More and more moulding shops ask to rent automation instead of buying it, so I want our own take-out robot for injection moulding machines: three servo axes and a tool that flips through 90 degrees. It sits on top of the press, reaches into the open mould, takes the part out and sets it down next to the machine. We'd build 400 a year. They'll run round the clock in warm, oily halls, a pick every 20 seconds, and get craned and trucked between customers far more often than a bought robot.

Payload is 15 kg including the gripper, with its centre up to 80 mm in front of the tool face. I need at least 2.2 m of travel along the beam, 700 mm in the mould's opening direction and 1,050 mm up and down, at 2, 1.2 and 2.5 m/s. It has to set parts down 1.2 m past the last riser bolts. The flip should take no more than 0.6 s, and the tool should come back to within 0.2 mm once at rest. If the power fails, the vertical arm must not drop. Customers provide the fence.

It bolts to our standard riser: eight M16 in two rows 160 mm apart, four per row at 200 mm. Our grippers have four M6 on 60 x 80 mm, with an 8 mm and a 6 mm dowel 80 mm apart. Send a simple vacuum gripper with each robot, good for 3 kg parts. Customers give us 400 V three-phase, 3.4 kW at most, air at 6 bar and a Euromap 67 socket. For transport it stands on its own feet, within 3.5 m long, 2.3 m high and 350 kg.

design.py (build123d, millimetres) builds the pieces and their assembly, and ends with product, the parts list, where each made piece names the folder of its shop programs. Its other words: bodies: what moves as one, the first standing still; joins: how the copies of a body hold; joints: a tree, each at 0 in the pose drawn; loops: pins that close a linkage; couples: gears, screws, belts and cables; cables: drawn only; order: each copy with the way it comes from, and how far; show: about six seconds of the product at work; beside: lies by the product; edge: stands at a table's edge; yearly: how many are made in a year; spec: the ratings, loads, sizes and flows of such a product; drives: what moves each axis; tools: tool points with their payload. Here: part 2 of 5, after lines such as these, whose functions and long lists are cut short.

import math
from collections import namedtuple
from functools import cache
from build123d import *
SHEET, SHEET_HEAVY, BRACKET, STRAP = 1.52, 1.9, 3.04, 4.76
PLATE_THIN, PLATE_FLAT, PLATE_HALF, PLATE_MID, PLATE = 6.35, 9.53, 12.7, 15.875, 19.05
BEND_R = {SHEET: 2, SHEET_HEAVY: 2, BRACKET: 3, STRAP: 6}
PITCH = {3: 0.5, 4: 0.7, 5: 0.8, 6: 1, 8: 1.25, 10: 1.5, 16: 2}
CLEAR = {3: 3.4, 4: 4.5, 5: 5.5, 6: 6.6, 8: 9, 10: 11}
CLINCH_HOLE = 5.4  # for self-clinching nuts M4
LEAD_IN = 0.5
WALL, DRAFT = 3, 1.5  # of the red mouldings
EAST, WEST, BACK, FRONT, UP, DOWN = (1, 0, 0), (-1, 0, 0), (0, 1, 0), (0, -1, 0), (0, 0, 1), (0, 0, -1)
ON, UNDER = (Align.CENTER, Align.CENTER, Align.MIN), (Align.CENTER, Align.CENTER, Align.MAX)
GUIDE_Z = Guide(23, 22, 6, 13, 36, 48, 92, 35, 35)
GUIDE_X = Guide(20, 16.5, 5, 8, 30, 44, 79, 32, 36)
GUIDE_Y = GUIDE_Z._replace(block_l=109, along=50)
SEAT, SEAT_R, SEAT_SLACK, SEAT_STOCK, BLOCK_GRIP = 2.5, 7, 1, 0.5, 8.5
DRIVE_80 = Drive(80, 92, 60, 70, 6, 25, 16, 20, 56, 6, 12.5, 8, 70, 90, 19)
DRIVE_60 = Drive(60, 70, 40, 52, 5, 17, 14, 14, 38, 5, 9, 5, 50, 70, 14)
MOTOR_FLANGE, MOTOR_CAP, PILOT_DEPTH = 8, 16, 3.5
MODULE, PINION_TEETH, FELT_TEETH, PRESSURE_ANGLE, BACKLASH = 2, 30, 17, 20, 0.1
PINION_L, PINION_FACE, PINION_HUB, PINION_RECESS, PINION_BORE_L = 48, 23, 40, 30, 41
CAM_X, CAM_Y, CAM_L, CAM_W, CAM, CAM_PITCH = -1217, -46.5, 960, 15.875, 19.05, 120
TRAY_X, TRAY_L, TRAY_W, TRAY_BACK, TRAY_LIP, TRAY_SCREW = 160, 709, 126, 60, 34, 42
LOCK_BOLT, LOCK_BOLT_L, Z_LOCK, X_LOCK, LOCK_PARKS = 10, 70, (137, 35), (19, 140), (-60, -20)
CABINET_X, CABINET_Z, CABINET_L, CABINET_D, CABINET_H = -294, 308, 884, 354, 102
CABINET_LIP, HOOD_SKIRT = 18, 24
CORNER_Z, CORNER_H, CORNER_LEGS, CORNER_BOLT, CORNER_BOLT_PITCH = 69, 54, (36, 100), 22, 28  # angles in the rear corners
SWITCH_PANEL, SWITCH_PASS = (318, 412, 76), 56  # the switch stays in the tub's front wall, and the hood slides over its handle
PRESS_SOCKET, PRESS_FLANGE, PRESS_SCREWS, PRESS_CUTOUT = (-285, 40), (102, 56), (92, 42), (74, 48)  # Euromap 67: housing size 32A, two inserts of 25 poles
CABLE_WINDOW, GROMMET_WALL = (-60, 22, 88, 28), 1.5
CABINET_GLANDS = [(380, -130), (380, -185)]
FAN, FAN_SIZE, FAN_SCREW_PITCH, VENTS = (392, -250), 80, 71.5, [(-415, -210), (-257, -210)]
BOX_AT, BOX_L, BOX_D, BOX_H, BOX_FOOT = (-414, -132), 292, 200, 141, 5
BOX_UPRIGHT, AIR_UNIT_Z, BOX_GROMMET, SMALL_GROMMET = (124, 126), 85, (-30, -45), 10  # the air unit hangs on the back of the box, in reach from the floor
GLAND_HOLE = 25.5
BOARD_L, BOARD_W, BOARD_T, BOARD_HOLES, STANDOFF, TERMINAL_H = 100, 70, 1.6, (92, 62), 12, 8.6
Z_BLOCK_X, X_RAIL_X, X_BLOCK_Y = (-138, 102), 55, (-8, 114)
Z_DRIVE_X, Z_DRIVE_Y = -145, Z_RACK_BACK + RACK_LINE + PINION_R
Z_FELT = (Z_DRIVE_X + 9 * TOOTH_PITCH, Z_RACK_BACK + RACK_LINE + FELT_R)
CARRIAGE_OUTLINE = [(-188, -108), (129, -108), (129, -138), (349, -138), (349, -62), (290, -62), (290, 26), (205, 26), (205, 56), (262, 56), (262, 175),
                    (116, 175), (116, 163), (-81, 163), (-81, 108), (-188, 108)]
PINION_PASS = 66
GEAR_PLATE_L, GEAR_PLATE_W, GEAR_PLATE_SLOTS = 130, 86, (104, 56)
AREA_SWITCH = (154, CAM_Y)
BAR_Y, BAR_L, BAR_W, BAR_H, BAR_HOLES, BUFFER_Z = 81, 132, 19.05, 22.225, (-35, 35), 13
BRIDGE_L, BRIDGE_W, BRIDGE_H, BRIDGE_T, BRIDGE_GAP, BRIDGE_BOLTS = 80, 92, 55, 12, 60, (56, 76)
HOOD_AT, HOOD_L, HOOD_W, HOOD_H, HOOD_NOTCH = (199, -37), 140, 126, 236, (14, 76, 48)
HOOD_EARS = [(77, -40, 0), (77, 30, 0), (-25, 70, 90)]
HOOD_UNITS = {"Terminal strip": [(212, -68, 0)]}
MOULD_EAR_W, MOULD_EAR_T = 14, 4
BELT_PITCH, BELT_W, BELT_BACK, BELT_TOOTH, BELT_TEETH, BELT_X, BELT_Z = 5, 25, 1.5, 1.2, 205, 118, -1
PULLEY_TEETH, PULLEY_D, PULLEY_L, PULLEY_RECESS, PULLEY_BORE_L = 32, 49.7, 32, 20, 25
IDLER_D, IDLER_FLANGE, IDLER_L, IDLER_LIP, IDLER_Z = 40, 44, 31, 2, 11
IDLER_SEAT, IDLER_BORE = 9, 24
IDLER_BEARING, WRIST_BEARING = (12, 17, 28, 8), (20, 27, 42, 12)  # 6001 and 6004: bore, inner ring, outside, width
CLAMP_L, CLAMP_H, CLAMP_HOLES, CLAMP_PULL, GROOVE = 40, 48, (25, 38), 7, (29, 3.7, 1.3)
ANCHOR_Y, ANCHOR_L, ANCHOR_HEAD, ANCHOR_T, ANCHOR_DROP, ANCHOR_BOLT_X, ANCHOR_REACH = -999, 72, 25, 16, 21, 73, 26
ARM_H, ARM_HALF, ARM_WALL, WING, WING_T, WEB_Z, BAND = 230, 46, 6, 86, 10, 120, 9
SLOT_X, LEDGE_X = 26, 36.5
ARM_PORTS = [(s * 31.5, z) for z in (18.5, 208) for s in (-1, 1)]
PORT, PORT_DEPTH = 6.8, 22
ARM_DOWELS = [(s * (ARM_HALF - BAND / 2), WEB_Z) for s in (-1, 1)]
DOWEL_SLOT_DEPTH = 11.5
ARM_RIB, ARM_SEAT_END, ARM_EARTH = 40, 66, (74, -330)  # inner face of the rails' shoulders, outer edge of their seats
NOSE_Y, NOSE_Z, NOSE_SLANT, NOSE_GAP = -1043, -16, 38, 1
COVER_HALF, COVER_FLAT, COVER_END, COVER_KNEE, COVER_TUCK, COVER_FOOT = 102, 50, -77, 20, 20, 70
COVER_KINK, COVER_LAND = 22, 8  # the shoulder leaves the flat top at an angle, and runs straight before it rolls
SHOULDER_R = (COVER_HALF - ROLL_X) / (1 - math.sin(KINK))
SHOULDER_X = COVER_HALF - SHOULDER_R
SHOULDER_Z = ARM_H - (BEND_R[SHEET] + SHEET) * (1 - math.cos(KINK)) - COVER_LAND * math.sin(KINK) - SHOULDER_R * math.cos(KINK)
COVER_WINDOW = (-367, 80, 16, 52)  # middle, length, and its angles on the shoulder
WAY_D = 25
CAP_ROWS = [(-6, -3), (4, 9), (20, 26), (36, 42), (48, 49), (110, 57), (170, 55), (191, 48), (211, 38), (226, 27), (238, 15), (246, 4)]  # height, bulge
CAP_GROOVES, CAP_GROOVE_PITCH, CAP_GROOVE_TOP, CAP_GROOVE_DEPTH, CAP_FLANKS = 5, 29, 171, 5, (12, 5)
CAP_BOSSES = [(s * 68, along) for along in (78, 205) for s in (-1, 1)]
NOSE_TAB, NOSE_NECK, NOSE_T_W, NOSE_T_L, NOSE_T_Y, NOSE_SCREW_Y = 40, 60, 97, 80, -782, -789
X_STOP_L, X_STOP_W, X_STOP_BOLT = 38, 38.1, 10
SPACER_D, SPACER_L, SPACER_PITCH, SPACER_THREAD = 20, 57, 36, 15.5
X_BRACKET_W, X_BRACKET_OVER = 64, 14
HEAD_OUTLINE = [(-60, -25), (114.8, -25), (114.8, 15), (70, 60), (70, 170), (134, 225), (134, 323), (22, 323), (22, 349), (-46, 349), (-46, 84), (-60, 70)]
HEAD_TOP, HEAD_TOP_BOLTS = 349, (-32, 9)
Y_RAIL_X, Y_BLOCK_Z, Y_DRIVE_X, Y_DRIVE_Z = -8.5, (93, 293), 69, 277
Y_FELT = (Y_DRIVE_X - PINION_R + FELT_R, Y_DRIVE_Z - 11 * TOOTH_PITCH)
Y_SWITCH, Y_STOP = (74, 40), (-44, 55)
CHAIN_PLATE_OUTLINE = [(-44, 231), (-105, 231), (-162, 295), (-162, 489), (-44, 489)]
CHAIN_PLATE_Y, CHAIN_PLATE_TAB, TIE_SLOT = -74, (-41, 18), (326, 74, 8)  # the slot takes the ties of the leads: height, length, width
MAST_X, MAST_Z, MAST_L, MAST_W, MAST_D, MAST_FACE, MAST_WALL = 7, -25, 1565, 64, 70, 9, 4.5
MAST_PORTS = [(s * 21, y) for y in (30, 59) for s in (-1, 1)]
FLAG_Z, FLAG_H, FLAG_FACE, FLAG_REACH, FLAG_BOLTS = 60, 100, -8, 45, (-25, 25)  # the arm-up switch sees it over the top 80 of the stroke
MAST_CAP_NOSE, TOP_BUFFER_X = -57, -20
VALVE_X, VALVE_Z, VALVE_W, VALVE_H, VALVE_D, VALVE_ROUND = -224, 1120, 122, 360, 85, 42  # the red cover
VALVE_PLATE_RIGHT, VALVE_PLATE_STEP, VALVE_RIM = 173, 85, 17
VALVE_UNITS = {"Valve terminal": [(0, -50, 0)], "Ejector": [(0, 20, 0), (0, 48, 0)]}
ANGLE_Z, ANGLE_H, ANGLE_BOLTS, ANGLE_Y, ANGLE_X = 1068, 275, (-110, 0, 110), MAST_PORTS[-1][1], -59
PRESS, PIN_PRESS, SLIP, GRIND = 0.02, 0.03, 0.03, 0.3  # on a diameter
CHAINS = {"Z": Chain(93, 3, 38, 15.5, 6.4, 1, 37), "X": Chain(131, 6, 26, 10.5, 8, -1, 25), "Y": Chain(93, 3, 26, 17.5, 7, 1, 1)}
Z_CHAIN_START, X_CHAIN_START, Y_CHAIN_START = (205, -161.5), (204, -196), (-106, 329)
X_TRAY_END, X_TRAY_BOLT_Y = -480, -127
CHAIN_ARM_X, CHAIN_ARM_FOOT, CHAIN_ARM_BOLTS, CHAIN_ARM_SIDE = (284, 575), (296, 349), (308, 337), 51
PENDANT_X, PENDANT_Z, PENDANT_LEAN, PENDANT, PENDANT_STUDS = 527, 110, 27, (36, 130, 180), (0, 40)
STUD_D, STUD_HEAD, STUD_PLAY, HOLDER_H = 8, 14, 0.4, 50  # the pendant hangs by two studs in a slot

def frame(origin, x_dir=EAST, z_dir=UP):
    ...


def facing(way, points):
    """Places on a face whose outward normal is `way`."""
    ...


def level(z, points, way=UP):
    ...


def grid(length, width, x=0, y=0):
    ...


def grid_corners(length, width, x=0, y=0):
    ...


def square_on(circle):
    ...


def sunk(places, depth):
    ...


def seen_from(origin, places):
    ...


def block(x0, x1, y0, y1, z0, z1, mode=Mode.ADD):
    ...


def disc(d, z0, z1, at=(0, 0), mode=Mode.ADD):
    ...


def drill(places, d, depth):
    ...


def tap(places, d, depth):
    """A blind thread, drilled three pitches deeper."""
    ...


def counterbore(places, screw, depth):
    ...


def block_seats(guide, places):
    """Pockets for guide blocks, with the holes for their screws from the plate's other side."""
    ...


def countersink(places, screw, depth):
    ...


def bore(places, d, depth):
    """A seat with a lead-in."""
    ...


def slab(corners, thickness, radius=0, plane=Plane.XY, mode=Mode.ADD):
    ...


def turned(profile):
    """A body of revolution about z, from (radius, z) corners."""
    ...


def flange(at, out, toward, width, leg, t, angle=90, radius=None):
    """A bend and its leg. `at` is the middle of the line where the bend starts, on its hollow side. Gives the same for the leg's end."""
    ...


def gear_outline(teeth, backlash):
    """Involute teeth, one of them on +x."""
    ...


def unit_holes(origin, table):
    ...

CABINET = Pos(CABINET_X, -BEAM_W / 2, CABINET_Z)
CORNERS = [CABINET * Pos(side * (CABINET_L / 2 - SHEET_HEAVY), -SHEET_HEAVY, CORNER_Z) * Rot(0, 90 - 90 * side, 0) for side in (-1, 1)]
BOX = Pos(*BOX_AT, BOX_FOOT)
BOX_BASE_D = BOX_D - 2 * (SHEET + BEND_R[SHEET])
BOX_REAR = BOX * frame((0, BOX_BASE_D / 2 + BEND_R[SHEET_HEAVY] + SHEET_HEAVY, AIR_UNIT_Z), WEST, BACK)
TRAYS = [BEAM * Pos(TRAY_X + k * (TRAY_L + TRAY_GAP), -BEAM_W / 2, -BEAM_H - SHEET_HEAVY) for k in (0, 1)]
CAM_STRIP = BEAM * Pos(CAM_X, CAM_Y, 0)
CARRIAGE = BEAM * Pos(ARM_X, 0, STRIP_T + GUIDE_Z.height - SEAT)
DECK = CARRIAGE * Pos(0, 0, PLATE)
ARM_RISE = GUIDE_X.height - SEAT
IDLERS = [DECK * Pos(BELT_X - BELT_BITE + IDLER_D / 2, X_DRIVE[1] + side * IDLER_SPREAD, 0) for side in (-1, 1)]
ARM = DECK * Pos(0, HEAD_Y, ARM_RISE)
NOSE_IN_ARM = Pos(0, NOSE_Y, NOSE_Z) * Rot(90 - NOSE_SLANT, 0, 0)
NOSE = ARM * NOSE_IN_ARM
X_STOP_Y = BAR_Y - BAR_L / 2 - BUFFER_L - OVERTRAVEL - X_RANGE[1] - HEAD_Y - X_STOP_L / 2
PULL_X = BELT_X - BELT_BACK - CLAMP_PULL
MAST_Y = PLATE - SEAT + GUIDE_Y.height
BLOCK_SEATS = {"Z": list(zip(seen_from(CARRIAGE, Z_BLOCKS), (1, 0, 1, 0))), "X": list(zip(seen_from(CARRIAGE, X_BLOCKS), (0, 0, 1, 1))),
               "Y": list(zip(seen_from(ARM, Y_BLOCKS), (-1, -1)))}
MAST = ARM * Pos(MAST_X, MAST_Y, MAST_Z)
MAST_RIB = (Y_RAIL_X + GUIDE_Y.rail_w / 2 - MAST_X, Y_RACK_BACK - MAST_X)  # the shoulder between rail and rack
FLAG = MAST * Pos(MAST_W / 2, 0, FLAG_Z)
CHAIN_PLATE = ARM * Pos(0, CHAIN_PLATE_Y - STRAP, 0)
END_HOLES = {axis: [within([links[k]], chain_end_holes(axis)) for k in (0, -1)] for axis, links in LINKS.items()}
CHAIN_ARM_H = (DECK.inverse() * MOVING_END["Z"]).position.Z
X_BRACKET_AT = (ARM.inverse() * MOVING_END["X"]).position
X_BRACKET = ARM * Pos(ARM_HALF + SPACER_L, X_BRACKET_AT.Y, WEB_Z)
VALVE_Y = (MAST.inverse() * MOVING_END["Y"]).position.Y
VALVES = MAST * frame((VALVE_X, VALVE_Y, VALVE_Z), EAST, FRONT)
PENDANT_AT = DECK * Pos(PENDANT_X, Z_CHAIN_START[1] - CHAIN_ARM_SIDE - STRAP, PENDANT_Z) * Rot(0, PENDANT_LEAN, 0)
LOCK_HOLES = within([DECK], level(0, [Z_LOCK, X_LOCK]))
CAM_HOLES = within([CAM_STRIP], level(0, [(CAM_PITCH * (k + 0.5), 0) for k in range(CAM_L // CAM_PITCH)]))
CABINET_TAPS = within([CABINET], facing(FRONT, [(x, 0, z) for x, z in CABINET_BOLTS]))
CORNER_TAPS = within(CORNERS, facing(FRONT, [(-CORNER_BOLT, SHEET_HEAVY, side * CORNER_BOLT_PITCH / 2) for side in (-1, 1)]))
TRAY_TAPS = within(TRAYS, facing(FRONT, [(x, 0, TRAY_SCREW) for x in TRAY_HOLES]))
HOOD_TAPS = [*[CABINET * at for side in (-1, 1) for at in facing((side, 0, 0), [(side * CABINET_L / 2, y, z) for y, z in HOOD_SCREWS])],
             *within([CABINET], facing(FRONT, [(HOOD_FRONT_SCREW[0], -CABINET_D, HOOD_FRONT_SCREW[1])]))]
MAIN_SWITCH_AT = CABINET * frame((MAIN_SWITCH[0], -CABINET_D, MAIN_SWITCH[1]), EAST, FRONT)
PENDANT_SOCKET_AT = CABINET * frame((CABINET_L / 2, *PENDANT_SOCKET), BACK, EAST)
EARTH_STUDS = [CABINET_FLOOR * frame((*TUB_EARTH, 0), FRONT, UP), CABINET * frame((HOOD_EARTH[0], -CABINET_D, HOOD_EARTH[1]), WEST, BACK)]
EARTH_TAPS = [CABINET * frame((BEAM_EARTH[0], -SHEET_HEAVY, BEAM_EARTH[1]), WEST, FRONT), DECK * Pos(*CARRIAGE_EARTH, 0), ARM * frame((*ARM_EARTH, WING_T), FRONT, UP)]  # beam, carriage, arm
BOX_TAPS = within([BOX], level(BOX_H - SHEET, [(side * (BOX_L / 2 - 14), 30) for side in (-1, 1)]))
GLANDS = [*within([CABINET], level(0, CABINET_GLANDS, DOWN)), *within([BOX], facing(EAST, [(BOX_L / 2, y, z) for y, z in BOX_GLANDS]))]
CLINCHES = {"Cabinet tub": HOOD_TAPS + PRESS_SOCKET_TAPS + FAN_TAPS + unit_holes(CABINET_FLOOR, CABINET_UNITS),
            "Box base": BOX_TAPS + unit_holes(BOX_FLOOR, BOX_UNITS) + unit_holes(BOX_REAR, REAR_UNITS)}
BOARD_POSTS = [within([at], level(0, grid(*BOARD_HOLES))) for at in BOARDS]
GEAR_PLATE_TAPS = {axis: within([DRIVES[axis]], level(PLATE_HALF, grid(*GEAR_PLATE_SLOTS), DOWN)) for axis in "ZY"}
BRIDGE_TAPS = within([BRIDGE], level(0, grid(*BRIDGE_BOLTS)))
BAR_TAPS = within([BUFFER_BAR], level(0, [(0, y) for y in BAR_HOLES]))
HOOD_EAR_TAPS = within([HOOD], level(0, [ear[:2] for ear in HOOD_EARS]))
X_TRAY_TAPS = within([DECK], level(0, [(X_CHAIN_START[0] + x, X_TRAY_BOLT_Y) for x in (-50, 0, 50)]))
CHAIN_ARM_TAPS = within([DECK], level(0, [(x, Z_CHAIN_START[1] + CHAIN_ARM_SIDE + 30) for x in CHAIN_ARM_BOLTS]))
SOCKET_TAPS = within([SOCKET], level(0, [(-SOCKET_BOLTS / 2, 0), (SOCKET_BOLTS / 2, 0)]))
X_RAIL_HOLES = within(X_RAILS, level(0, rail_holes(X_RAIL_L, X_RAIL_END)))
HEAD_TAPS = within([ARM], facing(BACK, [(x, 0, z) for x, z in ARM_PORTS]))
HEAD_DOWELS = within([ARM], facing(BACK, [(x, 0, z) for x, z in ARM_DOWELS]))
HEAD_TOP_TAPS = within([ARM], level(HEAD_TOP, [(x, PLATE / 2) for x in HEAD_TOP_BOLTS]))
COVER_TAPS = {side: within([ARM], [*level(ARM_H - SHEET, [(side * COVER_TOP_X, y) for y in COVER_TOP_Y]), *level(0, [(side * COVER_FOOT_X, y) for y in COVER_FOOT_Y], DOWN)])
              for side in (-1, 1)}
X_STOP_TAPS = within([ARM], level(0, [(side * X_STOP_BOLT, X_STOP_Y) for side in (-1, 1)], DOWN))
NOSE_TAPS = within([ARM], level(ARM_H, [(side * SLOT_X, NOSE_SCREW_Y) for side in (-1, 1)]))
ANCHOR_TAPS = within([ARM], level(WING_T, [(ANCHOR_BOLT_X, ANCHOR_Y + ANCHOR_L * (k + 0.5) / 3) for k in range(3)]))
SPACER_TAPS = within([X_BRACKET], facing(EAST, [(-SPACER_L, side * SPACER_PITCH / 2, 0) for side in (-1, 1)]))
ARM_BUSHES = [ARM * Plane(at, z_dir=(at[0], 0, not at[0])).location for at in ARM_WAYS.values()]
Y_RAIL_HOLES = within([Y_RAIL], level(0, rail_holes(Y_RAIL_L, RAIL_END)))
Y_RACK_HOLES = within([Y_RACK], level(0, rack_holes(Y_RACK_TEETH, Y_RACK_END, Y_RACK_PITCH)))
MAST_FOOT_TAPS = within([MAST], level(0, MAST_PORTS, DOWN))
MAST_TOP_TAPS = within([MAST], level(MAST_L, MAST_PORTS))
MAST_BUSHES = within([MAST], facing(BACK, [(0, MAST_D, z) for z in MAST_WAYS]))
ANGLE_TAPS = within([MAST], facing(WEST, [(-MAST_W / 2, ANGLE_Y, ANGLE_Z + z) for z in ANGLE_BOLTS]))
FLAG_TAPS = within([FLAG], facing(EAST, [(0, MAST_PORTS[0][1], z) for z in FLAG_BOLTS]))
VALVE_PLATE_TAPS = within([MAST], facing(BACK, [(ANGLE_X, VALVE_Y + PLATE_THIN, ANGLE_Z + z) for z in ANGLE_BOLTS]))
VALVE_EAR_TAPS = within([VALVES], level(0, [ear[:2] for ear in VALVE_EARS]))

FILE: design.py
@cache
def make_cam_strip():
    """Tells the area switch that the carriage is over the mould."""
    with BuildPart() as strip:
        block(0, CAM_L, -CAM_W / 2, CAM_W / 2, 0, CAM)
        countersink(sunk(seen_from(CAM_STRIP, CAM_HOLES), -CAM), 5, CAM)
    return strip.part


@cache
def make_chain_tray():
    """One of two lengths, as the brake bends 1250 at most"""
    t, edge = SHEET_HEAVY, SHEET_HEAVY + BEND_R[SHEET_HEAVY]
    with BuildPart() as tray:
        block(0, TRAY_L, edge - TRAY_W, -edge, 0, t)
        flange((TRAY_L / 2, -edge, t), BACK, UP, TRAY_L, TRAY_BACK - edge, t)
        flange((TRAY_L / 2, edge - TRAY_W, t), FRONT, UP, TRAY_L, TRAY_LIP - edge, t)
        drill(sunk(seen_from(TRAYS[0], TRAY_TAPS[:3]), -t), CLEAR[6], t)
        drill(sunk(seen_from(TRAYS[0], END_HOLES["Z"][0]), -t), CLEAR[5], t)
    return tray.part


# ================================================================ cabinet and interface box
@cache
def make_cabinet_tub():
    t, edge = SHEET_HEAVY, SHEET_HEAVY + BEND_R[SHEET_HEAVY]
    half, middle = CABINET_L / 2 - edge, -CABINET_D / 2
    with BuildPart() as tub:
        block(-half, half, edge - CABINET_D, -edge, 0, t)
        flange((0, -edge, t), BACK, UP, 2 * half - 4, CABINET_H - edge, t)
        flange((0, edge - CABINET_D, t), FRONT, UP, 2 * half - 4, CABINET_LIP - edge, t)
        block(*SWITCH_PANEL[:2], -CABINET_D, t - CABINET_D, CABINET_LIP, SWITCH_PANEL[2])
        for side in (-1, 1):
            flange((side * half, middle, t), (side, 0, 0), UP, CABINET_D - 2 * edge - 4, CABINET_H - edge - BEND_R[SHEET], t)
        drill(sunk(seen_from(CABINET, CABINET_TAPS + CORNER_TAPS), -t), CLEAR[6], t)
        drill(seen_from(CABINET, CLINCHES["Cabinet tub"]), CLINCH_HOLE, t)
        drill(seen_from(CABINET, GLANDS[:len(CABINET_GLANDS)] + [PENDANT_SOCKET_AT]), GLAND_HOLE, t)
        drill(seen_from(CABINET, BOARD_POSTS[0]), 4.2, t)
        drill(seen_from(CABINET, [MAIN_SWITCH_AT]), 22.5, t)
        slab(grid_corners(*PRESS_CUTOUT, *PRESS_SOCKET), t, 3, Plane.YZ.offset(-CABINET_L / 2), Mode.SUBTRACT)
        drill(seen_from(CABINET, EARTH_STUDS[:1] + EARTH_TAPS[:1]), CLEAR[5], t)
        y, z, width, height = CABLE_WINDOW
        slab(grid_corners(width, height, y, z), t, 6, Plane.YZ.offset(CABINET_L / 2 - t), Mode.SUBTRACT)
        with BuildSketch():  # air comes in under the fan and leaves at the far end
            with Locations(FAN):
                with GridLocations(8, 0, 8, 1):
                    SlotOverall(58, 5, rotation=90)
            with Locations(*VENTS):
                with GridLocations(0, 9, 1, 15):
                    SlotOverall(26, 5)
        extrude(amount=t, mode=Mode.SUBTRACT)
    return tub.part


@cache
def make_cabinet_corner():
    """Ties the tub's end wall to the beam, so that the walls carry the overhang."""
    t, edge, (rear, side) = STRAP, STRAP + BEND_R[STRAP], CORNER_LEGS
    with BuildPart() as corner:
        block(-t, 0, -side, -edge, -CORNER_H / 2, CORNER_H / 2)
        flange((-t, -edge, 0), BACK, WEST, CORNER_H, rear - edge, t)
        drill(sunk(seen_from(CORNERS[1], CORNER_TAPS[2:]), -SHEET_HEAVY - t), CLEAR[6], t)
    return corner.part


@cache
def make_cabinet_hood():
    t, r = SHEET, BEND_R[SHEET]
    half, depth = CABINET_L / 2 - r, CABINET_D - r
    with BuildPart() as hood:
        block(-half, half, -depth, 0, CABINET_H, CABINET_H + t)
        flange((0, -depth, CABINET_H), FRONT, DOWN, 2 * half - 2, CABINET_H - r, t)
        for side in (-1, 1):
            flange((side * half, 1 - depth / 2 - 0.5, CABINET_H), (side, 0, 0), DOWN, depth - 1, HOOD_SKIRT - r, t)
        drill(sunk(seen_from(CABINET, HOOD_TAPS), -t), CLEAR[4], t)
        drill(sunk(seen_from(CABINET, [MAIN_SWITCH_AT]), -t), SWITCH_PASS, t)
        drill(seen_from(CABINET, EARTH_STUDS[1:]), CLEAR[5], t)
    return hood.part


@cache
def make_box_base():
    t, edge, depth = SHEET_HEAVY, SHEET_HEAVY + BEND_R[SHEET_HEAVY], BOX_BASE_D
    with BuildPart() as base:
        block(edge - BOX_L / 2, BOX_L / 2 - edge, -depth / 2, depth / 2, 0, t)
        for side in (-1, 1):
            wall = flange((side * (BOX_L / 2 - edge), 0, t), (side, 0, 0), UP, depth, BOX_H - SHEET - 2 * edge, t)
            flange(*wall, depth, 18, t)
        flange((0, depth / 2, t), BACK, UP, BOX_UPRIGHT[0], BOX_UPRIGHT[1] - edge, t)
        drill(seen_from(BOX, [BOX_REAR * Pos(*BOX_GROMMET)]), SMALL_GROMMET, t)
        drill(seen_from(BOX, CLINCHES["Box base"]), CLINCH_HOLE, t)
        drill(seen_from(BOX, GLANDS[len(CABINET_GLANDS):]), GLAND_HOLE, t)
    return base.part


@cache
def make_box_cover():
    t, edge = SHEET, SHEET + BEND_R[SHEET]
    with BuildPart() as cover:
        block(-BOX_L / 2, BOX_L / 2, edge - BOX_D / 2, BOX_D / 2 - edge, BOX_H - t, BOX_H)
        for side in (-1, 1):
            flange((0, side * (BOX_D / 2 - edge), BOX_H - t), (0, side, 0), DOWN, BOX_L, BOX_H - edge - 1, t)
        block(-BOX_UPRIGHT[0] / 2 - 1, BOX_UPRIGHT[0] / 2 + 1, BOX_D / 2 - t, BOX_D / 2, 0, BOX_UPRIGHT[1] + 1, Mode.SUBTRACT)
        drill(sunk(seen_from(BOX, BOX_TAPS), -t), CLEAR[4], t)
    return cover.part


@cache
def make_io_board():
    """Four 24 V outputs and four inputs on the RS-485 bus"""
    with BuildPart() as board:
        Box(BOARD_L, BOARD_W, BOARD_T, align=ON)
        drill(level(BOARD_T, grid(*BOARD_HOLES)), 3.2, BOARD_T)
    return board.part


# ================================================================ carriage
@cache
def make_carriage_plate():
    here = lambda places: seen_from(CARRIAGE, places)
    with BuildPart() as plate:
        slab(CARRIAGE_OUTLINE, PLATE, 5.9)
        bore(level(PLATE, [(Z_DRIVE_X, Z_DRIVE_Y)]), PINION_PASS, PLATE)
        block_seats(GUIDE_Z, BLOCK_SEATS["Z"])
        block_seats(GUIDE_X, BLOCK_SEATS["X"])
        drill(here(LOCK_HOLES), CLEAR[LOCK_BOLT], PLATE)
        drill(here(GEAR_PLATE_TAPS["Z"] + BRIDGE_TAPS + BAR_TAPS + X_TRAY_TAPS + CHAIN_ARM_TAPS), 6, PLATE)
        drill(here(IDLERS) + level(PLATE, [Z_FELT]), 8, PLATE)
        drill(level(PLATE, [AREA_SWITCH]), 12, PLATE)
        tap(here(HOOD_EAR_TAPS + unit_holes(DECK, HOOD_UNITS)), 4, 10)
        tap(here(EARTH_TAPS[1:2]), 5, 11)
    return plate.part


@cache
def make_gearbox_plate():
    """Its slots set the mesh of pinion and rack."""
    with BuildPart() as plate:
        slab(grid_corners(GEAR_PLATE_L, GEAR_PLATE_W), PLATE_HALF, 10)
        bore(level(0, [(0, 0)], DOWN), DRIVE_80.pilot + 0.04, PILOT_DEPTH)
        drill(level(PLATE_HALF, [(0, 0)]), 32, PLATE_HALF)
        counterbore(level(PLATE_HALF, square_on(DRIVE_80.circle)), DRIVE_80.screw, PLATE_HALF)
        with BuildSketch():
            with Locations(*grid(*GEAR_PLATE_SLOTS)):
                SlotCenterToCenter(2, CLEAR[6])
        extrude(amount=PLATE_HALF, mode=Mode.SUBTRACT)
    return plate.part


def keyway(drive, length):
    """DIN 6885."""
    block(0, drive.key_top + 0.3, -drive.key / 2, drive.key / 2, 0, length, Mode.SUBTRACT)


@cache
def make_pinion():
    hub_l, r = PINION_L - PINION_FACE, DRIVE_80.shaft / 2
    with BuildPart() as pinion:
        turned([(0, 0), (PINION_HUB / 2 - 1, 0), (PINION_HUB / 2, 1), (PINION_HUB / 2, hub_l), (0, hub_l)])
        extrude(Pos(0, 0, hub_l) * gear_outline(PINION_TEETH, BACKLASH), amount=PINION_FACE)
        bore(level(0, [(0, 0)], DOWN), 2 * r + 0.02, PINION_L)
        bore(level(PINION_L, [(0, 0)]), PINION_RECESS, PINION_L - PINION_BORE_L)
        keyway(DRIVE_80, PINION_BORE_L)
    return pinion.part


@cache
def make_drive_bridge():
    with BuildPart() as bridge:
        slab(grid_corners(BRIDGE_L, BRIDGE_W), BRIDGE_H, 6)
        block(-BRIDGE_L, BRIDGE_L, -BRIDGE_GAP / 2, BRIDGE_GAP / 2, 0, BRIDGE_H - BRIDGE_T, Mode.SUBTRACT)
        bore(level(BRIDGE_H, [(0, 0)]), DRIVE_60.pilot + 0.04, PILOT_DEPTH)
        drill(level(BRIDGE_H, [(0, 0)]), 24, BRIDGE_T)
        counterbore(level(BRIDGE_H - BRIDGE_T, square_on(DRIVE_60.circle), DOWN), DRIVE_60.screw, BRIDGE_T)
        counterbore(level(BRIDGE_H, grid(*BRIDGE_BOLTS)), 6, BRIDGE_H)
    return bridge.part


def pulley_section():
    """AT5 toothed bar."""
    with BuildSketch() as section:
        Circle(PULLEY_D / 2)
        with PolarLocations(PULLEY_D / 2, PULLEY_TEETH):
            Polygon((-BELT_TOOTH, -1.25), (0.5, -2.05), (0.5, 2.05), (-BELT_TOOTH, 1.25), align=None, mode=Mode.SUBTRACT)
    return section.sketch


@cache
def make_pulley():
    with BuildPart() as pulley:
        extrude(pulley_section(), amount=PULLEY_L)
        bore(level(0, [(0, 0)], DOWN), DRIVE_60.shaft + 0.02, PULLEY_L)
        bore(level(PULLEY_L, [(0, 0)]), PULLEY_RECESS, PULLEY_L - PULLEY_BORE_L)
        keyway(DRIVE_60, PULLEY_BORE_L)
    return pulley.part


@cache
def make_idler():
    r, rim, top = IDLER_D / 2, IDLER_FLANGE / 2, IDLER_L - IDLER_LIP
    with BuildPart() as idler:
        turned([(0, 0), (rim, 0), (rim, IDLER_LIP), (r, IDLER_LIP), (r, top), (rim, top), (rim, IDLER_L), (0, IDLER_L)])
        drill(level(IDLER_L, [(0, 0)]), IDLER_BORE, IDLER_L)
        bore(level(IDLER_L, [(0, 0)]) + level(0, [(0, 0)], DOWN), IDLER_BEARING[2] - PRESS, IDLER_SEAT)
    return idler.part


AXLE_SHOULDER = IDLER_Z + IDLER_SEAT - IDLER_BEARING[3]
SLEEVE_L, SLEEVE_D, SLEEVE_BORE = IDLER_L - 2 * IDLER_SEAT, 15.875, 12.2
AXLE_STACK = AXLE_SHOULDER + SLEEVE_L + 2 * IDLER_BEARING[3]
AXLE_L, AXLE_FOOT, AXLE_FOOT_L, AXLE_NECK, AXLE_BORE = AXLE_STACK - 0.5, 24, 8, 16, 8.3


@cache
def make_idler_axle():
    r = IDLER_BEARING[0] / 2 - 0.005
    with BuildPart() as axle:
        turned([(0, 0), (AXLE_FOOT / 2, 0), (AXLE_FOOT / 2, AXLE_FOOT_L), (AXLE_NECK / 2, AXLE_FOOT_L), (AXLE_NECK / 2, AXLE_SHOULDER), (r, AXLE_SHOULDER),
                (r, AXLE_L - LEAD_IN), (r - LEAD_IN, AXLE_L), (0, AXLE_L)])
        drill(level(AXLE_L, [(0, 0)]), AXLE_BORE, AXLE_L)
    return axle.part


@cache
def make_idler_sleeve():
    with BuildPart() as sleeve:
        disc(SLEEVE_D, 0, SLEEVE_L)
        drill(level(SLEEVE_L, [(0, 0)]), SLEEVE_BORE, SLEEVE_L)
    return sleeve.part


@cache
def make_buffer_bar():
    with BuildPart() as bar:
        Box(BAR_W, BAR_L, BAR_H, align=ON)
        countersink(level(BAR_H, [(0, y) for y in BAR_HOLES]), 6, BAR_H)
        for side in (-1, 1):
            tap(facing((0, side, 0), [(0, side * BAR_L / 2, BUFFER_Z)]), 6, 12)
    return bar.part


def cup(length, width, height, corner, crown, inset=0):
    """A drafted moulding with a rounded top, or with `inset` the room in it."""
    with BuildPart() as body:
        with BuildSketch():
            RectangleRounded(length - 2 * inset, width - 2 * inset, corner - inset)
        extrude(amount=height - inset, taper=DRAFT)
        fillet(body.edges().group_by(Axis.Z)[-1], crown - inset)
    return body.part


def ears(places, thickness):
    with BuildSketch() as outline:
        for x, y, turn in places:
            with Locations(Pos(x, y) * Rot(0, 0, turn) * Pos(-1, 0)):
                RectangleRounded(MOULD_EAR_W + 2, MOULD_EAR_W, 2)
    extrude(outline.sketch, amount=thickness, taper=DRAFT)


def notch(plane, middle, width, height):
    """A cable way, open to the rim."""
    lean = height * math.tan(math.radians(4))
    slab([(middle - width / 2, 0), (middle + width / 2, 0), (middle + width / 2 - lean, height), (middle - width / 2 + lean, height)], 5 * WALL, plane=plane)


@cache
def carriage_hood_outside():
    with BuildPart() as outside:
        add(cup(HOOD_L, HOOD_W, HOOD_H, 20, 10))
        ears(HOOD_EARS, MOULD_EAR_T)
    return outside.part


@cache
def carriage_hood_inside():
    with BuildPart() as inside:
        add(cup(HOOD_L, HOOD_W, HOOD_H, 20, 10, WALL))
        notch(Plane.XZ.offset(HOOD_W / 2 - 3 * WALL), *HOOD_NOTCH)
        for x, y, _ in HOOD_EARS:
            disc(CLEAR[4], 0, MOULD_EAR_T, (x, y))
    return inside.part


@cache
def make_carriage_hood():
    with BuildPart() as hood:
        add(carriage_hood_outside())
        add(carriage_hood_inside(), mode=Mode.SUBTRACT)
    return hood.part


X_TRAY = DECK * Pos(*X_CHAIN_START, 0)


@cache
def make_x_chain_tray():
    t, near, far = PLATE_THIN, X_TRAY_END - X_CHAIN_START[1], X_TRAY_BOLT_Y + 11 - X_CHAIN_START[1]
    with BuildPart() as tray:
        slab(grid_corners(CHAINS["X"].width, far - near, y=(far + near) / 2), t, 6)
        drill(sunk(seen_from(X_TRAY, X_TRAY_TAPS), -t), CLEAR[6], t)
        drill(sunk(seen_from(X_TRAY, END_HOLES["X"][0]), -t), CLEAR[5], t)
    return tray.part


CHAIN_ARM = DECK * Pos(CHAIN_ARM_X[0], Z_CHAIN_START[1], CHAIN_ARM_H)


@cache
def make_z_chain_arm():
    """Takes the moving end of the traverse chain and the trunk socket, and holds the pendant for shipping; this is lifted out before the robot runs."""
    t, r, start = STRAP, BEND_R[STRAP], CHAIN_ARM_X[0]
    length, side = CHAIN_ARM_X[1] - start, CHAIN_ARM_SIDE - r
    foot_w, foot_x = CHAIN_ARM_FOOT[1] - CHAIN_ARM_FOOT[0], sum(CHAIN_ARM_FOOT) / 2 - start
    with BuildPart() as arm:
        block(0, length, -side, side, 0, t)
        end, out, toward = flange((foot_x, side, 0), BACK, DOWN, foot_w, CHAIN_ARM_H - 2 * r - t, t)
        flange(end - toward * t, out, -toward, foot_w, 36, t)
        flange((length - 40, -side, t), FRONT, UP, 80, PENDANT_Z + HOLDER_H - CHAIN_ARM_H - r, t)
        with BuildSketch(Plane(CHAIN_ARM.inverse() * PENDANT_AT * frame((0, 0, STUD_PLAY / 2), UP, BACK))) as slot:
            SlotCenterPoint((HOLDER_H, 0), (0, 0), STUD_D + STUD_PLAY)
        extrude(slot.sketch, amount=t, mode=Mode.SUBTRACT)
        drill(sunk(seen_from(CHAIN_ARM, CHAIN_ARM_TAPS), -t), CLEAR[6], t)
        drill(sunk(seen_from(CHAIN_ARM, END_HOLES["Z"][1]), -t), CLEAR[5], t)
        drill(seen_from(CHAIN_ARM, SOCKET_TAPS), 4, t)
    return arm.part


# ================================================================ demoulding arm
def arm_section():
    inner, top, ledge = ARM_HALF - ARM_WALL, ARM_H - 13, ARM_H - SHEET
    mirrored = lambda half: half + [(-x, z) for x, z in reversed(half)]
    with BuildSketch() as section:
        Polygon(*mirrored([(WING, 0), (WING, WING_T), (ARM_HALF, WING_T), (ARM_HALF, ledge), (LEDGE_X, ledge), (LEDGE_X, ARM_H)]), align=None)
        shoulder, band = X_RAIL_X - GUIDE_X.rail_w / 2 + SEAT_STOCK, ARM_HALF - BAND
        for side in (-1, 1):  # a rib and a pad for each rail, with stock to mill
            corners = [(ARM_RIB, 0), (ARM_RIB, -SEAT), (shoulder, -SEAT), (shoulder, -SEAT_STOCK), (ARM_SEAT_END, -SEAT_STOCK), (ARM_SEAT_END, 0)]
            Polygon(*[(side * x, z) for x, z in corners[::side]], align=None)
        Polygon(*mirrored([(inner, WING_T), (inner, WEB_Z - 15), (band, WEB_Z - 12), (band, WEB_Z - 2.5)]), align=None, mode=Mode.SUBTRACT)
        Polygon(*mirrored([(band, WEB_Z + 2.5), (band, WEB_Z + 12), (inner, WEB_Z + 15), (inner, top), (14, top), (14, ARM_H - 5)]), align=None, mode=Mode.SUBTRACT)
        for x, z in ARM_PORTS:
            with Locations((x + math.copysign(3, x), z + math.copysign(3, z - WEB_Z))):
                RectangleRounded(21, 21.5, 4.5)
        with Locations(*ARM_PORTS):
            Circle(PORT / 2, mode=Mode.SUBTRACT)
        with Locations((-SLOT_X, ARM_H), (SLOT_X, ARM_H)):  # slots for 8 mm T-nuts
            Polygon(*mirrored([(8, -9), (8, -3), (4, -3), (4, 1)]), align=None, mode=Mode.SUBTRACT)
    return section.sketch


ARM_SHOULDERS = (GUIDE_X.rail_w / 2 + SEAT_STOCK - X_RAIL_X, X_RAIL_X - GUIDE_X.rail_w / 2)  # the rail on the belt's side is the datum


def cut_to_nose():
    with Locations(NOSE_IN_ARM * Pos(0, 150, -BRACKET - NOSE_GAP)):
        Box(400, 600, 400, align=ON, mode=Mode.SUBTRACT)


@cache
def make_arm_profile():
    here = lambda places: seen_from(ARM, places)
    with BuildPart() as profile:
        extrude(Plane.XZ * arm_section(), amount=-NOSE_Y)
        block(-WING, ARM_SHOULDERS[0], NOSE_Y, 0, -SEAT, 0, Mode.SUBTRACT)
        block(ARM_SHOULDERS[1], WING, NOSE_Y, 0, -SEAT, 0, Mode.SUBTRACT)
        cut_to_nose()
        drill(here(X_RAIL_HOLES), GUIDE_X.screw, WING_T)
        drill(here(EARTH_TAPS[2:]), 5, WING_T)
        drill(here(sunk(LOCK_HOLES[1:], -ARM_RISE - WING_T)), LOCK_BOLT, WING_T)
        drill(here(X_STOP_TAPS), 6, WING_T)
        drill(here(ANCHOR_TAPS), 8, WING_T)
        drill(here(HEAD_TAPS), 8, PORT_DEPTH)
        drill(here(HEAD_DOWELS), 5 - PIN_PRESS, 12)
        drill(here(SPACER_TAPS), 8, SPACER_THREAD)
        with Locations(*here(SPACER_TAPS)):  # the tap drill runs on into the web
            Cylinder(PORT / 2, SPACER_THREAD + 3 * PITCH[8], align=UNDER, mode=Mode.SUBTRACT)
            with Locations((0, 0, -SPACER_THREAD - 3 * PITCH[8])):
                Cone(0, PORT / 2, 0.3 * PORT, align=UNDER, mode=Mode.SUBTRACT)
        for side in (-1, 1):
            tap(here(COVER_TAPS[side][:3]), 4, 9)
            drill(here(COVER_TAPS[side][3:]), 4, WING_T)
        drill(here(ARM_BUSHES), WAY_D, ARM_WALL)
    return profile.part


def on_shoulder(degrees, r=SHOULDER_R):
    return SHOULDER_X + r * math.cos(math.radians(degrees)), SHOULDER_Z + r * math.sin(math.radians(degrees))


def cover_skin(side):
    """The outer faces of a side cover, ending at the nose."""
    t, width = SHEET, COVER_END - NOSE_Y
    middle, r, tuck = COVER_END - width / 2, BEND_R[SHEET], math.radians(COVER_TUCK)
    knee = (r + t) * math.tan(tuck / 2)
    slant = (COVER_KNEE + t) / math.cos(tuck) - knee - (r + t) * math.tan(math.pi / 4 - tuck / 2)
    with BuildPart() as folded:
        block(*sorted((side * (LEDGE_X + 0.3), side * COVER_FLAT)), NOSE_Y, COVER_END, ARM_H - t, ARM_H)
        edge = flange((side * COVER_FLAT, middle, ARM_H - t), (side, 0, 0), DOWN, width, COVER_LAND, t, COVER_KINK)
        edge = flange(*edge, width, SHOULDER_Z - COVER_KNEE - knee, t, 90 - COVER_KINK, SHOULDER_R - t)
        edge = flange(*edge, width, slant, t, COVER_TUCK)
        flange(*edge, width, abs(edge[0].X) - r * math.cos(tuck) - COVER_FOOT, t, 90 - COVER_TUCK)
        cut_to_nose()
    outward = lambda face: face.normal_at().dot(face.center() - Vector(0, face.center().Y, WEB_Z)) > 0
    return [face for face in folded.faces() if abs(face.normal_at().Y) < 0.01 and outward(face)]


def side_cover(side):
    t, skin = SHEET, cover_skin(side)
    with BuildPart() as cover:
        thicken(skin, -t)
        drill(sunk(seen_from(ARM, COVER_TAPS[side]), -t), CLEAR[4], t)
        if side > 0:
            block(COVER_FOOT - 1, COVER_HALF + 1, NOSE_Y, ANCHOR_Y + ANCHOR_L + 3, -5, WING_T + ANCHOR_T + 3, Mode.SUBTRACT)
            drill(sunk(seen_from(ARM, SPACER_TAPS), -SPACER_L), SPACER_D + 4, 3 * t)
            y, length, start, end = COVER_WINDOW
            sector = [(SHOULDER_X, SHOULDER_Z), on_shoulder(start, 2 * SHOULDER_R), on_shoulder(end, 2 * SHOULDER_R)]
            slab(sector, length, plane=Plane.XZ.offset(-y - length / 2), mode=Mode.SUBTRACT)
    return cover.part


@cache
def make_left_cover():
    return side_cover(-1)


@cache
def make_right_cover():
    return side_cover(1)


def nose_half_width(height):
    """The arm's outline, by height above the foot of the nose."""
    z = height + NOSE_Z
    if z > SHOULDER_Z:
        return SHOULDER_X + math.sqrt(SHOULDER_R**2 - min(z - SHOULDER_Z, ARM_H - SHOULDER_Z) ** 2)
    return COVER_HALF - max(0, COVER_KNEE - z) * math.tan(math.radians(COVER_TUCK))


@cache
def make_nose_plate():
    t, r, slant = BRACKET, BEND_R[BRACKET], math.radians(NOSE_SLANT)
    along = lambda z: (z - NOSE_Z + t * math.sin(slant)) / math.cos(slant)
    rim = lambda z: (nose_half_width(z - NOSE_Z) - 1, (z - NOSE_Z) / math.cos(slant))
    top, foot = along(ARM_H) - r * math.tan(math.pi / 4 - slant / 2), along(-PLATE_MID) + r * math.tan(math.pi / 4 + slant / 2)
    with BuildPart() as plate:
        with BuildSketch(Plane.XY.offset(-t)):
            with BuildLine() as half:
                relief = NOSE_TAB / 2 + 3
                Polyline((0, foot), (NOSE_TAB / 2, foot), (NOSE_TAB / 2, foot + 3), (relief, foot + 3), (relief, 0), rim(NOSE_Z), rim(COVER_KNEE), rim(SHOULDER_Z))
                ThreePointArc(rim(SHOULDER_Z), rim((SHOULDER_Z + ARM_H) / 2), (COVER_FLAT + 2, top - 3))
                Polyline((COVER_FLAT + 2, top - 3), (NOSE_NECK / 2, top - 3), (NOSE_NECK / 2, top), (0, top))
                mirror(about=Plane.YZ)
            make_face()
        extrude(amount=t)
        flange((0, foot, -t), FRONT, DOWN, NOSE_TAB, X_STOP_Y + 12 - NOSE_Y - 13, t, 90 + NOSE_SLANT)
        flange((0, top, -t), BACK, DOWN, NOSE_NECK, 30, t, 90 - NOSE_SLANT)
        slab(grid_corners(NOSE_T_W, NOSE_T_L, y=NOSE_T_Y), t, 3, Plane(NOSE_IN_ARM.inverse() * Pos(0, 0, ARM_H)))
        drill(sunk(seen_from(NOSE, NOSE_TAPS), -t) + sunk(seen_from(NOSE, X_STOP_TAPS), -PLATE_MID - t), CLEAR[6], t)
        drill(level(0, CAP_BOSSES), CLEAR[4], t)
    return plate.part

def cap_bulge(height):
    """How far the crown of the red nose stands before the arm's slanted end."""
    def crown(h):
        (h0, b0), (h1, b1) = next(((a, b) for a, b in zip(CAP_ROWS, CAP_ROWS[1:]) if h <= b[0]), CAP_ROWS[-2:])
        return b0 + (b1 - b0) * (h - h0) / (h1 - h0)

    return sum(crown(height + step) for step in (-6, -3, 0, 3, 6)) / 5


def cap_bands(inset):
    """The nose's middle line as (y, height), in bands from crease to crease: chin, flanks and lands of the grooves, brow."""
    slant, (below, above) = math.tan(math.radians(NOSE_SLANT)), CAP_FLANKS
    point = lambda h, sunk_by=0: Vector(h * slant - cap_bulge(h) + sunk_by, h)
    curve = lambda h0, h1, steps: [point(h0 + (h1 - h0) * k / steps) for k in range(steps + 1)]
    bands, h = [], CAP_ROWS[0][0]
    for k in range(CAP_GROOVES):
        root = CAP_GROOVE_TOP - CAP_GROOVE_PITCH * (CAP_GROOVES - 1 - k)
        floor = point(root, CAP_GROOVE_DEPTH)
        bands += [curve(h, root - below, 1 if k else 8), [point(root - below), floor], [floor, point(root + above)]]
        h = root + above
    bands.append(curve(h, CAP_ROWS[-1][0], 12))
    line = [bands[0][0], *(at for band in bands for at in band[1:])]
    normals = [Vector((b - a).Y, (a - b).X).normalized() for a, b in zip(line, line[1:])]
    moved = [at + (a + b) * (inset / (1 + a.dot(b))) for at, a, b in zip(line, normals[:1] + normals, normals + normals[-1:])]
    return [[moved[line.index(at)] for at in band] for band in bands]


def cap_loft(inset):
    """Level sections through the nose, each running on behind its rim."""
    slant, behind, lean, fullness = math.tan(math.radians(NOSE_SLANT)), 25, 0.25, 0.72

    def section_at(at):
        y, h, _ = at
        flare = (nose_half_width(h + 1) - nose_half_width(h - 1)) / 2
        depth = h * slant + behind - y
        half = nose_half_width(h) + lean * behind - inset * min(math.hypot(1.03, flare), 2)
        rim = 0.8 * math.tanh(behind / depth / 0.8)
        half = lean * depth * rim + (half - lean * behind) / (1 - rim ** (2 / fullness)) ** (fullness / 2)
        turns = [math.pi * k / 16 for k in range(17)]
        shape = [(abs(math.sin(turn)) ** fullness, math.copysign(abs(math.cos(turn)) ** fullness, math.cos(turn))) for turn in turns]
        points = [Vector(across * (half - lean * depth * out), h * slant + behind - depth * out, h) for out, across in shape]
        return Wire([Edge.make_spline(points, parameters=list(range(17))), Edge.make_line(points[-1], points[0])])

    bands = [Solid.make_loft([section_at(at) for at in band]) for band in cap_bands(inset)]
    return bands[0].fuse(*bands[1:], glue=True).solid().transform_shape(Matrix(Rot(NOSE_SLANT - 90, 0, 0).wrapped.Transformation()))


@cache
def nose_cap_outside():
    with BuildPart() as outside:
        add(cap_loft(0))
        split(bisect_by=Plane.XY)
    return outside.part


@cache
def nose_cap_inside():
    with BuildPart() as bosses:
        with Locations(*[(x, y, 0) for x, y in CAP_BOSSES]):
            Cone(3.6, 4.15, 60, align=ON)
            Cone(1.8, 1.25, 60, align=ON, mode=Mode.SUBTRACT)
    with BuildPart() as inside:
        add(cap_loft(WALL))
        split(bisect_by=Plane.XY)
        add(bosses.part, mode=Mode.SUBTRACT)
    return inside.part


@cache
def make_nose_cap():
    with BuildPart() as cap:
        add(nose_cap_outside())
        add(nose_cap_inside(), mode=Mode.SUBTRACT)
    return cap.part


@cache
def make_x_stop_block():
    with BuildPart() as stop:
        Box(X_STOP_W, X_STOP_L, PLATE_MID, align=UNDER)
        drill(level(0, [(side * X_STOP_BOLT, 0) for side in (-1, 1)]), CLEAR[6], PLATE_MID)
    return stop.part


ANCHOR = ARM * Pos(PULL_X, ANCHOR_Y, BELT_Z)


@cache
def make_belt_anchor():
    """Bears on the edge of the profile's wing. The near clamp slides along its flank, and the tension screw pulls through its head."""
    edge, seat, relief = WING - PULL_X, WING_T - BELT_Z, 6.5
    left, foot, flank = edge - ANCHOR_REACH, seat - ANCHOR_DROP, CLAMP_PULL - PLATE_HALF
    with BuildPart() as anchor:
        with BuildSketch(Plane.XY.offset(foot)):
            Polygon((left, 0), (8, 0), (8, ANCHOR_HEAD), (flank, ANCHOR_HEAD), (flank, ANCHOR_L), (left, ANCHOR_L), align=None)
            with Locations((flank, ANCHOR_HEAD + relief)):
                Circle(relief, mode=Mode.SUBTRACT)
        extrude(amount=ANCHOR_DROP + ANCHOR_T)
        block(left, edge, 0, ANCHOR_L, foot, seat, Mode.SUBTRACT)
        drill(facing(FRONT, [(0, 0, 0)]), CLEAR[6], ANCHOR_HEAD)
        drill(sunk(seen_from(ANCHOR, ANCHOR_TAPS), -ANCHOR_T), CLEAR[8], ANCHOR_T)
    return anchor.part


@cache
def make_belt_clamp():
    length, width, depth = GROOVE
    with BuildPart() as clamp:
        slab(grid_corners(CLAMP_L, CLAMP_H), PLATE_HALF, 3, Plane.XY.offset(-PLATE_HALF))
        with BuildSketch():
            with GridLocations(BELT_PITCH, 0, CLAMP_L // BELT_PITCH, 1):
                SlotOverall(length, width, rotation=90)
        extrude(amount=-depth, mode=Mode.SUBTRACT)
        drill(level(0, grid(*CLAMP_HOLES)), 4, PLATE_HALF)
        tap(facing(WEST, [(-CLAMP_L / 2, 0, -CLAMP_PULL)]), 6, 20)
    return clamp.part


@cache
def make_clamp_plate():
    with BuildPart() as plate:
        slab(grid_corners(CLAMP_L, CLAMP_H), BRACKET, 3)
        drill(level(BRACKET, grid(*CLAMP_HOLES)), CLEAR[4], BRACKET)
    return plate.part


@cache
def make_spacer():
    r = SPACER_D / 2
    with BuildPart() as spacer:
        turned([(0, 0), (r - LEAD_IN, 0), (r, LEAD_IN), (r, SPACER_L - LEAD_IN), (r - LEAD_IN, SPACER_L), (0, SPACER_L)])
        drill(level(SPACER_L, [(0, 0)]), CLEAR[8], SPACER_L)
    return spacer.part


@cache
def make_x_chain_bracket():
    t, r, width = STRAP, BEND_R[STRAP], X_BRACKET_W
    top, reach = X_BRACKET_AT.Z - WEB_Z, X_BRACKET_AT.X + CHAINS["X"].width / 2 + X_BRACKET_OVER - ARM_HALF - SPACER_L
    with BuildPart() as bracket:
        block(0, t, -width / 2, width / 2, -18, top - r)
        flange((t, 0, top - r), UP, EAST, width, reach - t - r, t)
        drill(sunk(seen_from(X_BRACKET, SPACER_TAPS), -SPACER_L - t), CLEAR[8], t)
        drill(sunk(seen_from(X_BRACKET, END_HOLES["X"][1]), -t), CLEAR[5], t)
    return bracket.part


@cache
def make_head_plate():
    here = lambda places: seen_from(ARM, places)
    through = lambda points: facing(FRONT, [(x, 0, z) for x, z in points])
    with BuildPart() as plate:
        slab(HEAD_OUTLINE, -PLATE, 6.5, Plane.XZ)
        bore(through([(Y_DRIVE_X, Y_DRIVE_Z)]), PINION_PASS, PLATE)
        block_seats(GUIDE_Y, BLOCK_SEATS["Y"])
        drill(here(GEAR_PLATE_TAPS["Y"]), 6, PLATE)
        counterbore(sunk(here(HEAD_TAPS), -PLATE), 8, PLATE)
        drill(through(ARM_DOWELS[:1]), 5 + SLIP, PLATE)
        with BuildSketch(Plane.XZ):  # the second dowel only clocks the plate
            with Locations(ARM_DOWELS[1]):
                SlotCenterToCenter(1, 5 + SLIP)
        extrude(amount=-DOWEL_SLOT_DEPTH, mode=Mode.SUBTRACT)
        drill(through([Y_FELT, Y_STOP]), 8, PLATE)
        drill(through([Y_SWITCH]), 12, PLATE)
        drill(through([(PULL_X, BELT_Z)]), CLEAR[6], PLATE)
        tap(here(HEAD_TOP_TAPS), 6, 14)
    return plate.part


Y_CHAIN_PLATE = CHAIN_PLATE * Pos(Y_CHAIN_START[0], 0, HEAD_TOP)


@cache
def make_y_chain_plate():
    t, r = STRAP, BEND_R[STRAP]
    left, right = (x - Y_CHAIN_START[0] for x in CHAIN_PLATE_TAB)
    outline = [(x - Y_CHAIN_START[0], z - HEAD_TOP) for x, z in CHAIN_PLATE_OUTLINE]
    edge, foot = outline[-1][0], outline[0][1]
    with BuildPart() as plate:
        slab([*outline[1:], (edge, -r - 6), (left, -r - 6), (left, -r), (right, -r), (right, foot)], -t, plane=Plane.XZ)
        flange(((left + right) / 2, t, -r), UP, BACK, right - left, PLATE - CHAIN_PLATE_Y - r, t)
        with BuildSketch(Plane.XZ):
            with Locations((0, TIE_SLOT[0] - HEAD_TOP)):
                SlotOverall(*TIE_SLOT[1:])
        extrude(amount=-t, mode=Mode.SUBTRACT)
        drill(sunk(seen_from(Y_CHAIN_PLATE, HEAD_TOP_TAPS), -t), CLEAR[6], t)
        drill(sunk(seen_from(Y_CHAIN_PLATE, END_HOLES["Y"][0]), -t), CLEAR[5], t)
    return plate.part


# ================================================================ vertical arm
def mast_section():
    with BuildSketch() as section:
        with Locations((0, MAST_D / 2)):
            RectangleRounded(MAST_W, MAST_D, 1.5)
        Rectangle(MAST_W - 3, SEAT_STOCK, align=(Align.CENTER, Align.MAX))  # the face and the rib have stock to mill
        with Locations((sum(MAST_RIB) / 2, 0)):
            Rectangle(MAST_RIB[1] - MAST_RIB[0] + 2 * SEAT_STOCK, SEAT, align=(Align.CENTER, Align.MAX))
        with Locations((0, (MAST_D + MAST_FACE - MAST_WALL) / 2)):
            RectangleRounded(MAST_W - 2 * MAST_WALL, MAST_D - MAST_FACE - MAST_WALL, 2, mode=Mode.SUBTRACT)
        for x, y in MAST_PORTS:
            with Locations((x + math.copysign(1.5, x), y + (y > MAST_D / 2))):
                RectangleRounded(17, 16, 4)
        with Locations(*MAST_PORTS):
            Circle(PORT / 2, mode=Mode.SUBTRACT)
    return section.sketch


@cache
def make_mast_profile():
    here = lambda places: seen_from(MAST, places)
    with BuildPart() as profile:
        extrude(mast_section(), amount=MAST_L)
        block(-MAST_W, MAST_RIB[0], -SEAT, 0, 0, MAST_L, Mode.SUBTRACT)
        block(MAST_RIB[1], MAST_W, -SEAT, 0, 0, MAST_L, Mode.SUBTRACT)
        drill(here(Y_RAIL_HOLES + Y_RACK_HOLES), 6, MAST_FACE)
        drill(here(MAST_FOOT_TAPS + MAST_TOP_TAPS), 8, PORT_DEPTH)
        drill(here(ANGLE_TAPS + FLAG_TAPS), 5, MAST_W / 2 + MAST_PORTS[0][0])
        drill(here(MAST_BUSHES), WAY_D, MAST_WALL)
    return profile.part


TOP_BUFFER = (TOP_BUFFER_X, PLATE / 2 - MAST_Y)


@cache
def make_mast_cap():
    """The stop at the foot of the stroke. The arm is let down on it before its motor or gearbox is drawn off."""
    half, neck = MAST_W / 2, TOP_BUFFER_X + 14
    with BuildPart() as cap:
        slab([(-half - 2, MAST_CAP_NOSE), (neck, MAST_CAP_NOSE), (half + 1, -24), (half + 1, MAST_D), (-half - 2, MAST_D)], PLATE_MID, 5)
        drill(level(PLATE_MID, MAST_PORTS), CLEAR[8], PLATE_MID)
        drill(level(PLATE_MID, [TOP_BUFFER]), 6, PLATE_MID)
    return cap.part


@cache
def make_switch_flag():
    t, r = BRACKET, BEND_R[BRACKET]
    with BuildPart() as flag:
        block(0, t, FLAG_FACE + t + r, MAST_PORTS[0][1] + 10, -FLAG_H / 2, FLAG_H / 2)
        flange((t, FLAG_FACE + t + r, 0), FRONT, EAST, FLAG_H, FLAG_REACH - t - r, t)
        drill(sunk(seen_from(FLAG, FLAG_TAPS), -t), CLEAR[5], t)
    return flag.part


ANGLE = MAST * Pos(-MAST_W / 2, VALVE_Y + PLATE_THIN, ANGLE_Z)


@cache
def make_valve_angle():
    t, r = STRAP, BEND_R[STRAP]
    with BuildPart() as angle:
        block(-t, 0, ANGLE_Y - 14 - VALVE_Y - PLATE_THIN, -r, -ANGLE_H / 2, ANGLE_H / 2)
        flange((-t, -r, 0), BACK, WEST, ANGLE_H, -ANGLE_X - MAST_W / 2 + 13 - t - r, t)
        drill(sunk(seen_from(ANGLE, ANGLE_TAPS), -t), CLEAR[5], t)
        drill(sunk(seen_from(ANGLE, VALVE_PLATE_TAPS), -t), CLEAR[6], t)
    return angle.part


@cache
def make_valve_plate():
    t, half, top = PLATE_THIN, VALVE_W / 2, VALVE_H / 2 + VALVE_RIM
    here = lambda places: seen_from(VALVES, places)
    with BuildPart() as plate:
        slab([(-half, -top), (VALVE_PLATE_RIGHT, -top), (VALVE_PLATE_RIGHT, VALVE_PLATE_STEP), (half, VALVE_PLATE_STEP), (half, top), (-half, top)], -t, 4)
        drill(here(unit_holes(VALVES, VALVE_UNITS) + VALVE_EAR_TAPS), 4, t)
        drill(here(BOARD_POSTS[1]), 4.2, t)
        drill(here(VALVE_PLATE_TAPS), 6, t)
        drill(sunk(here(END_HOLES["Y"][1]), -t), CLEAR[5], t)
    return plate.part
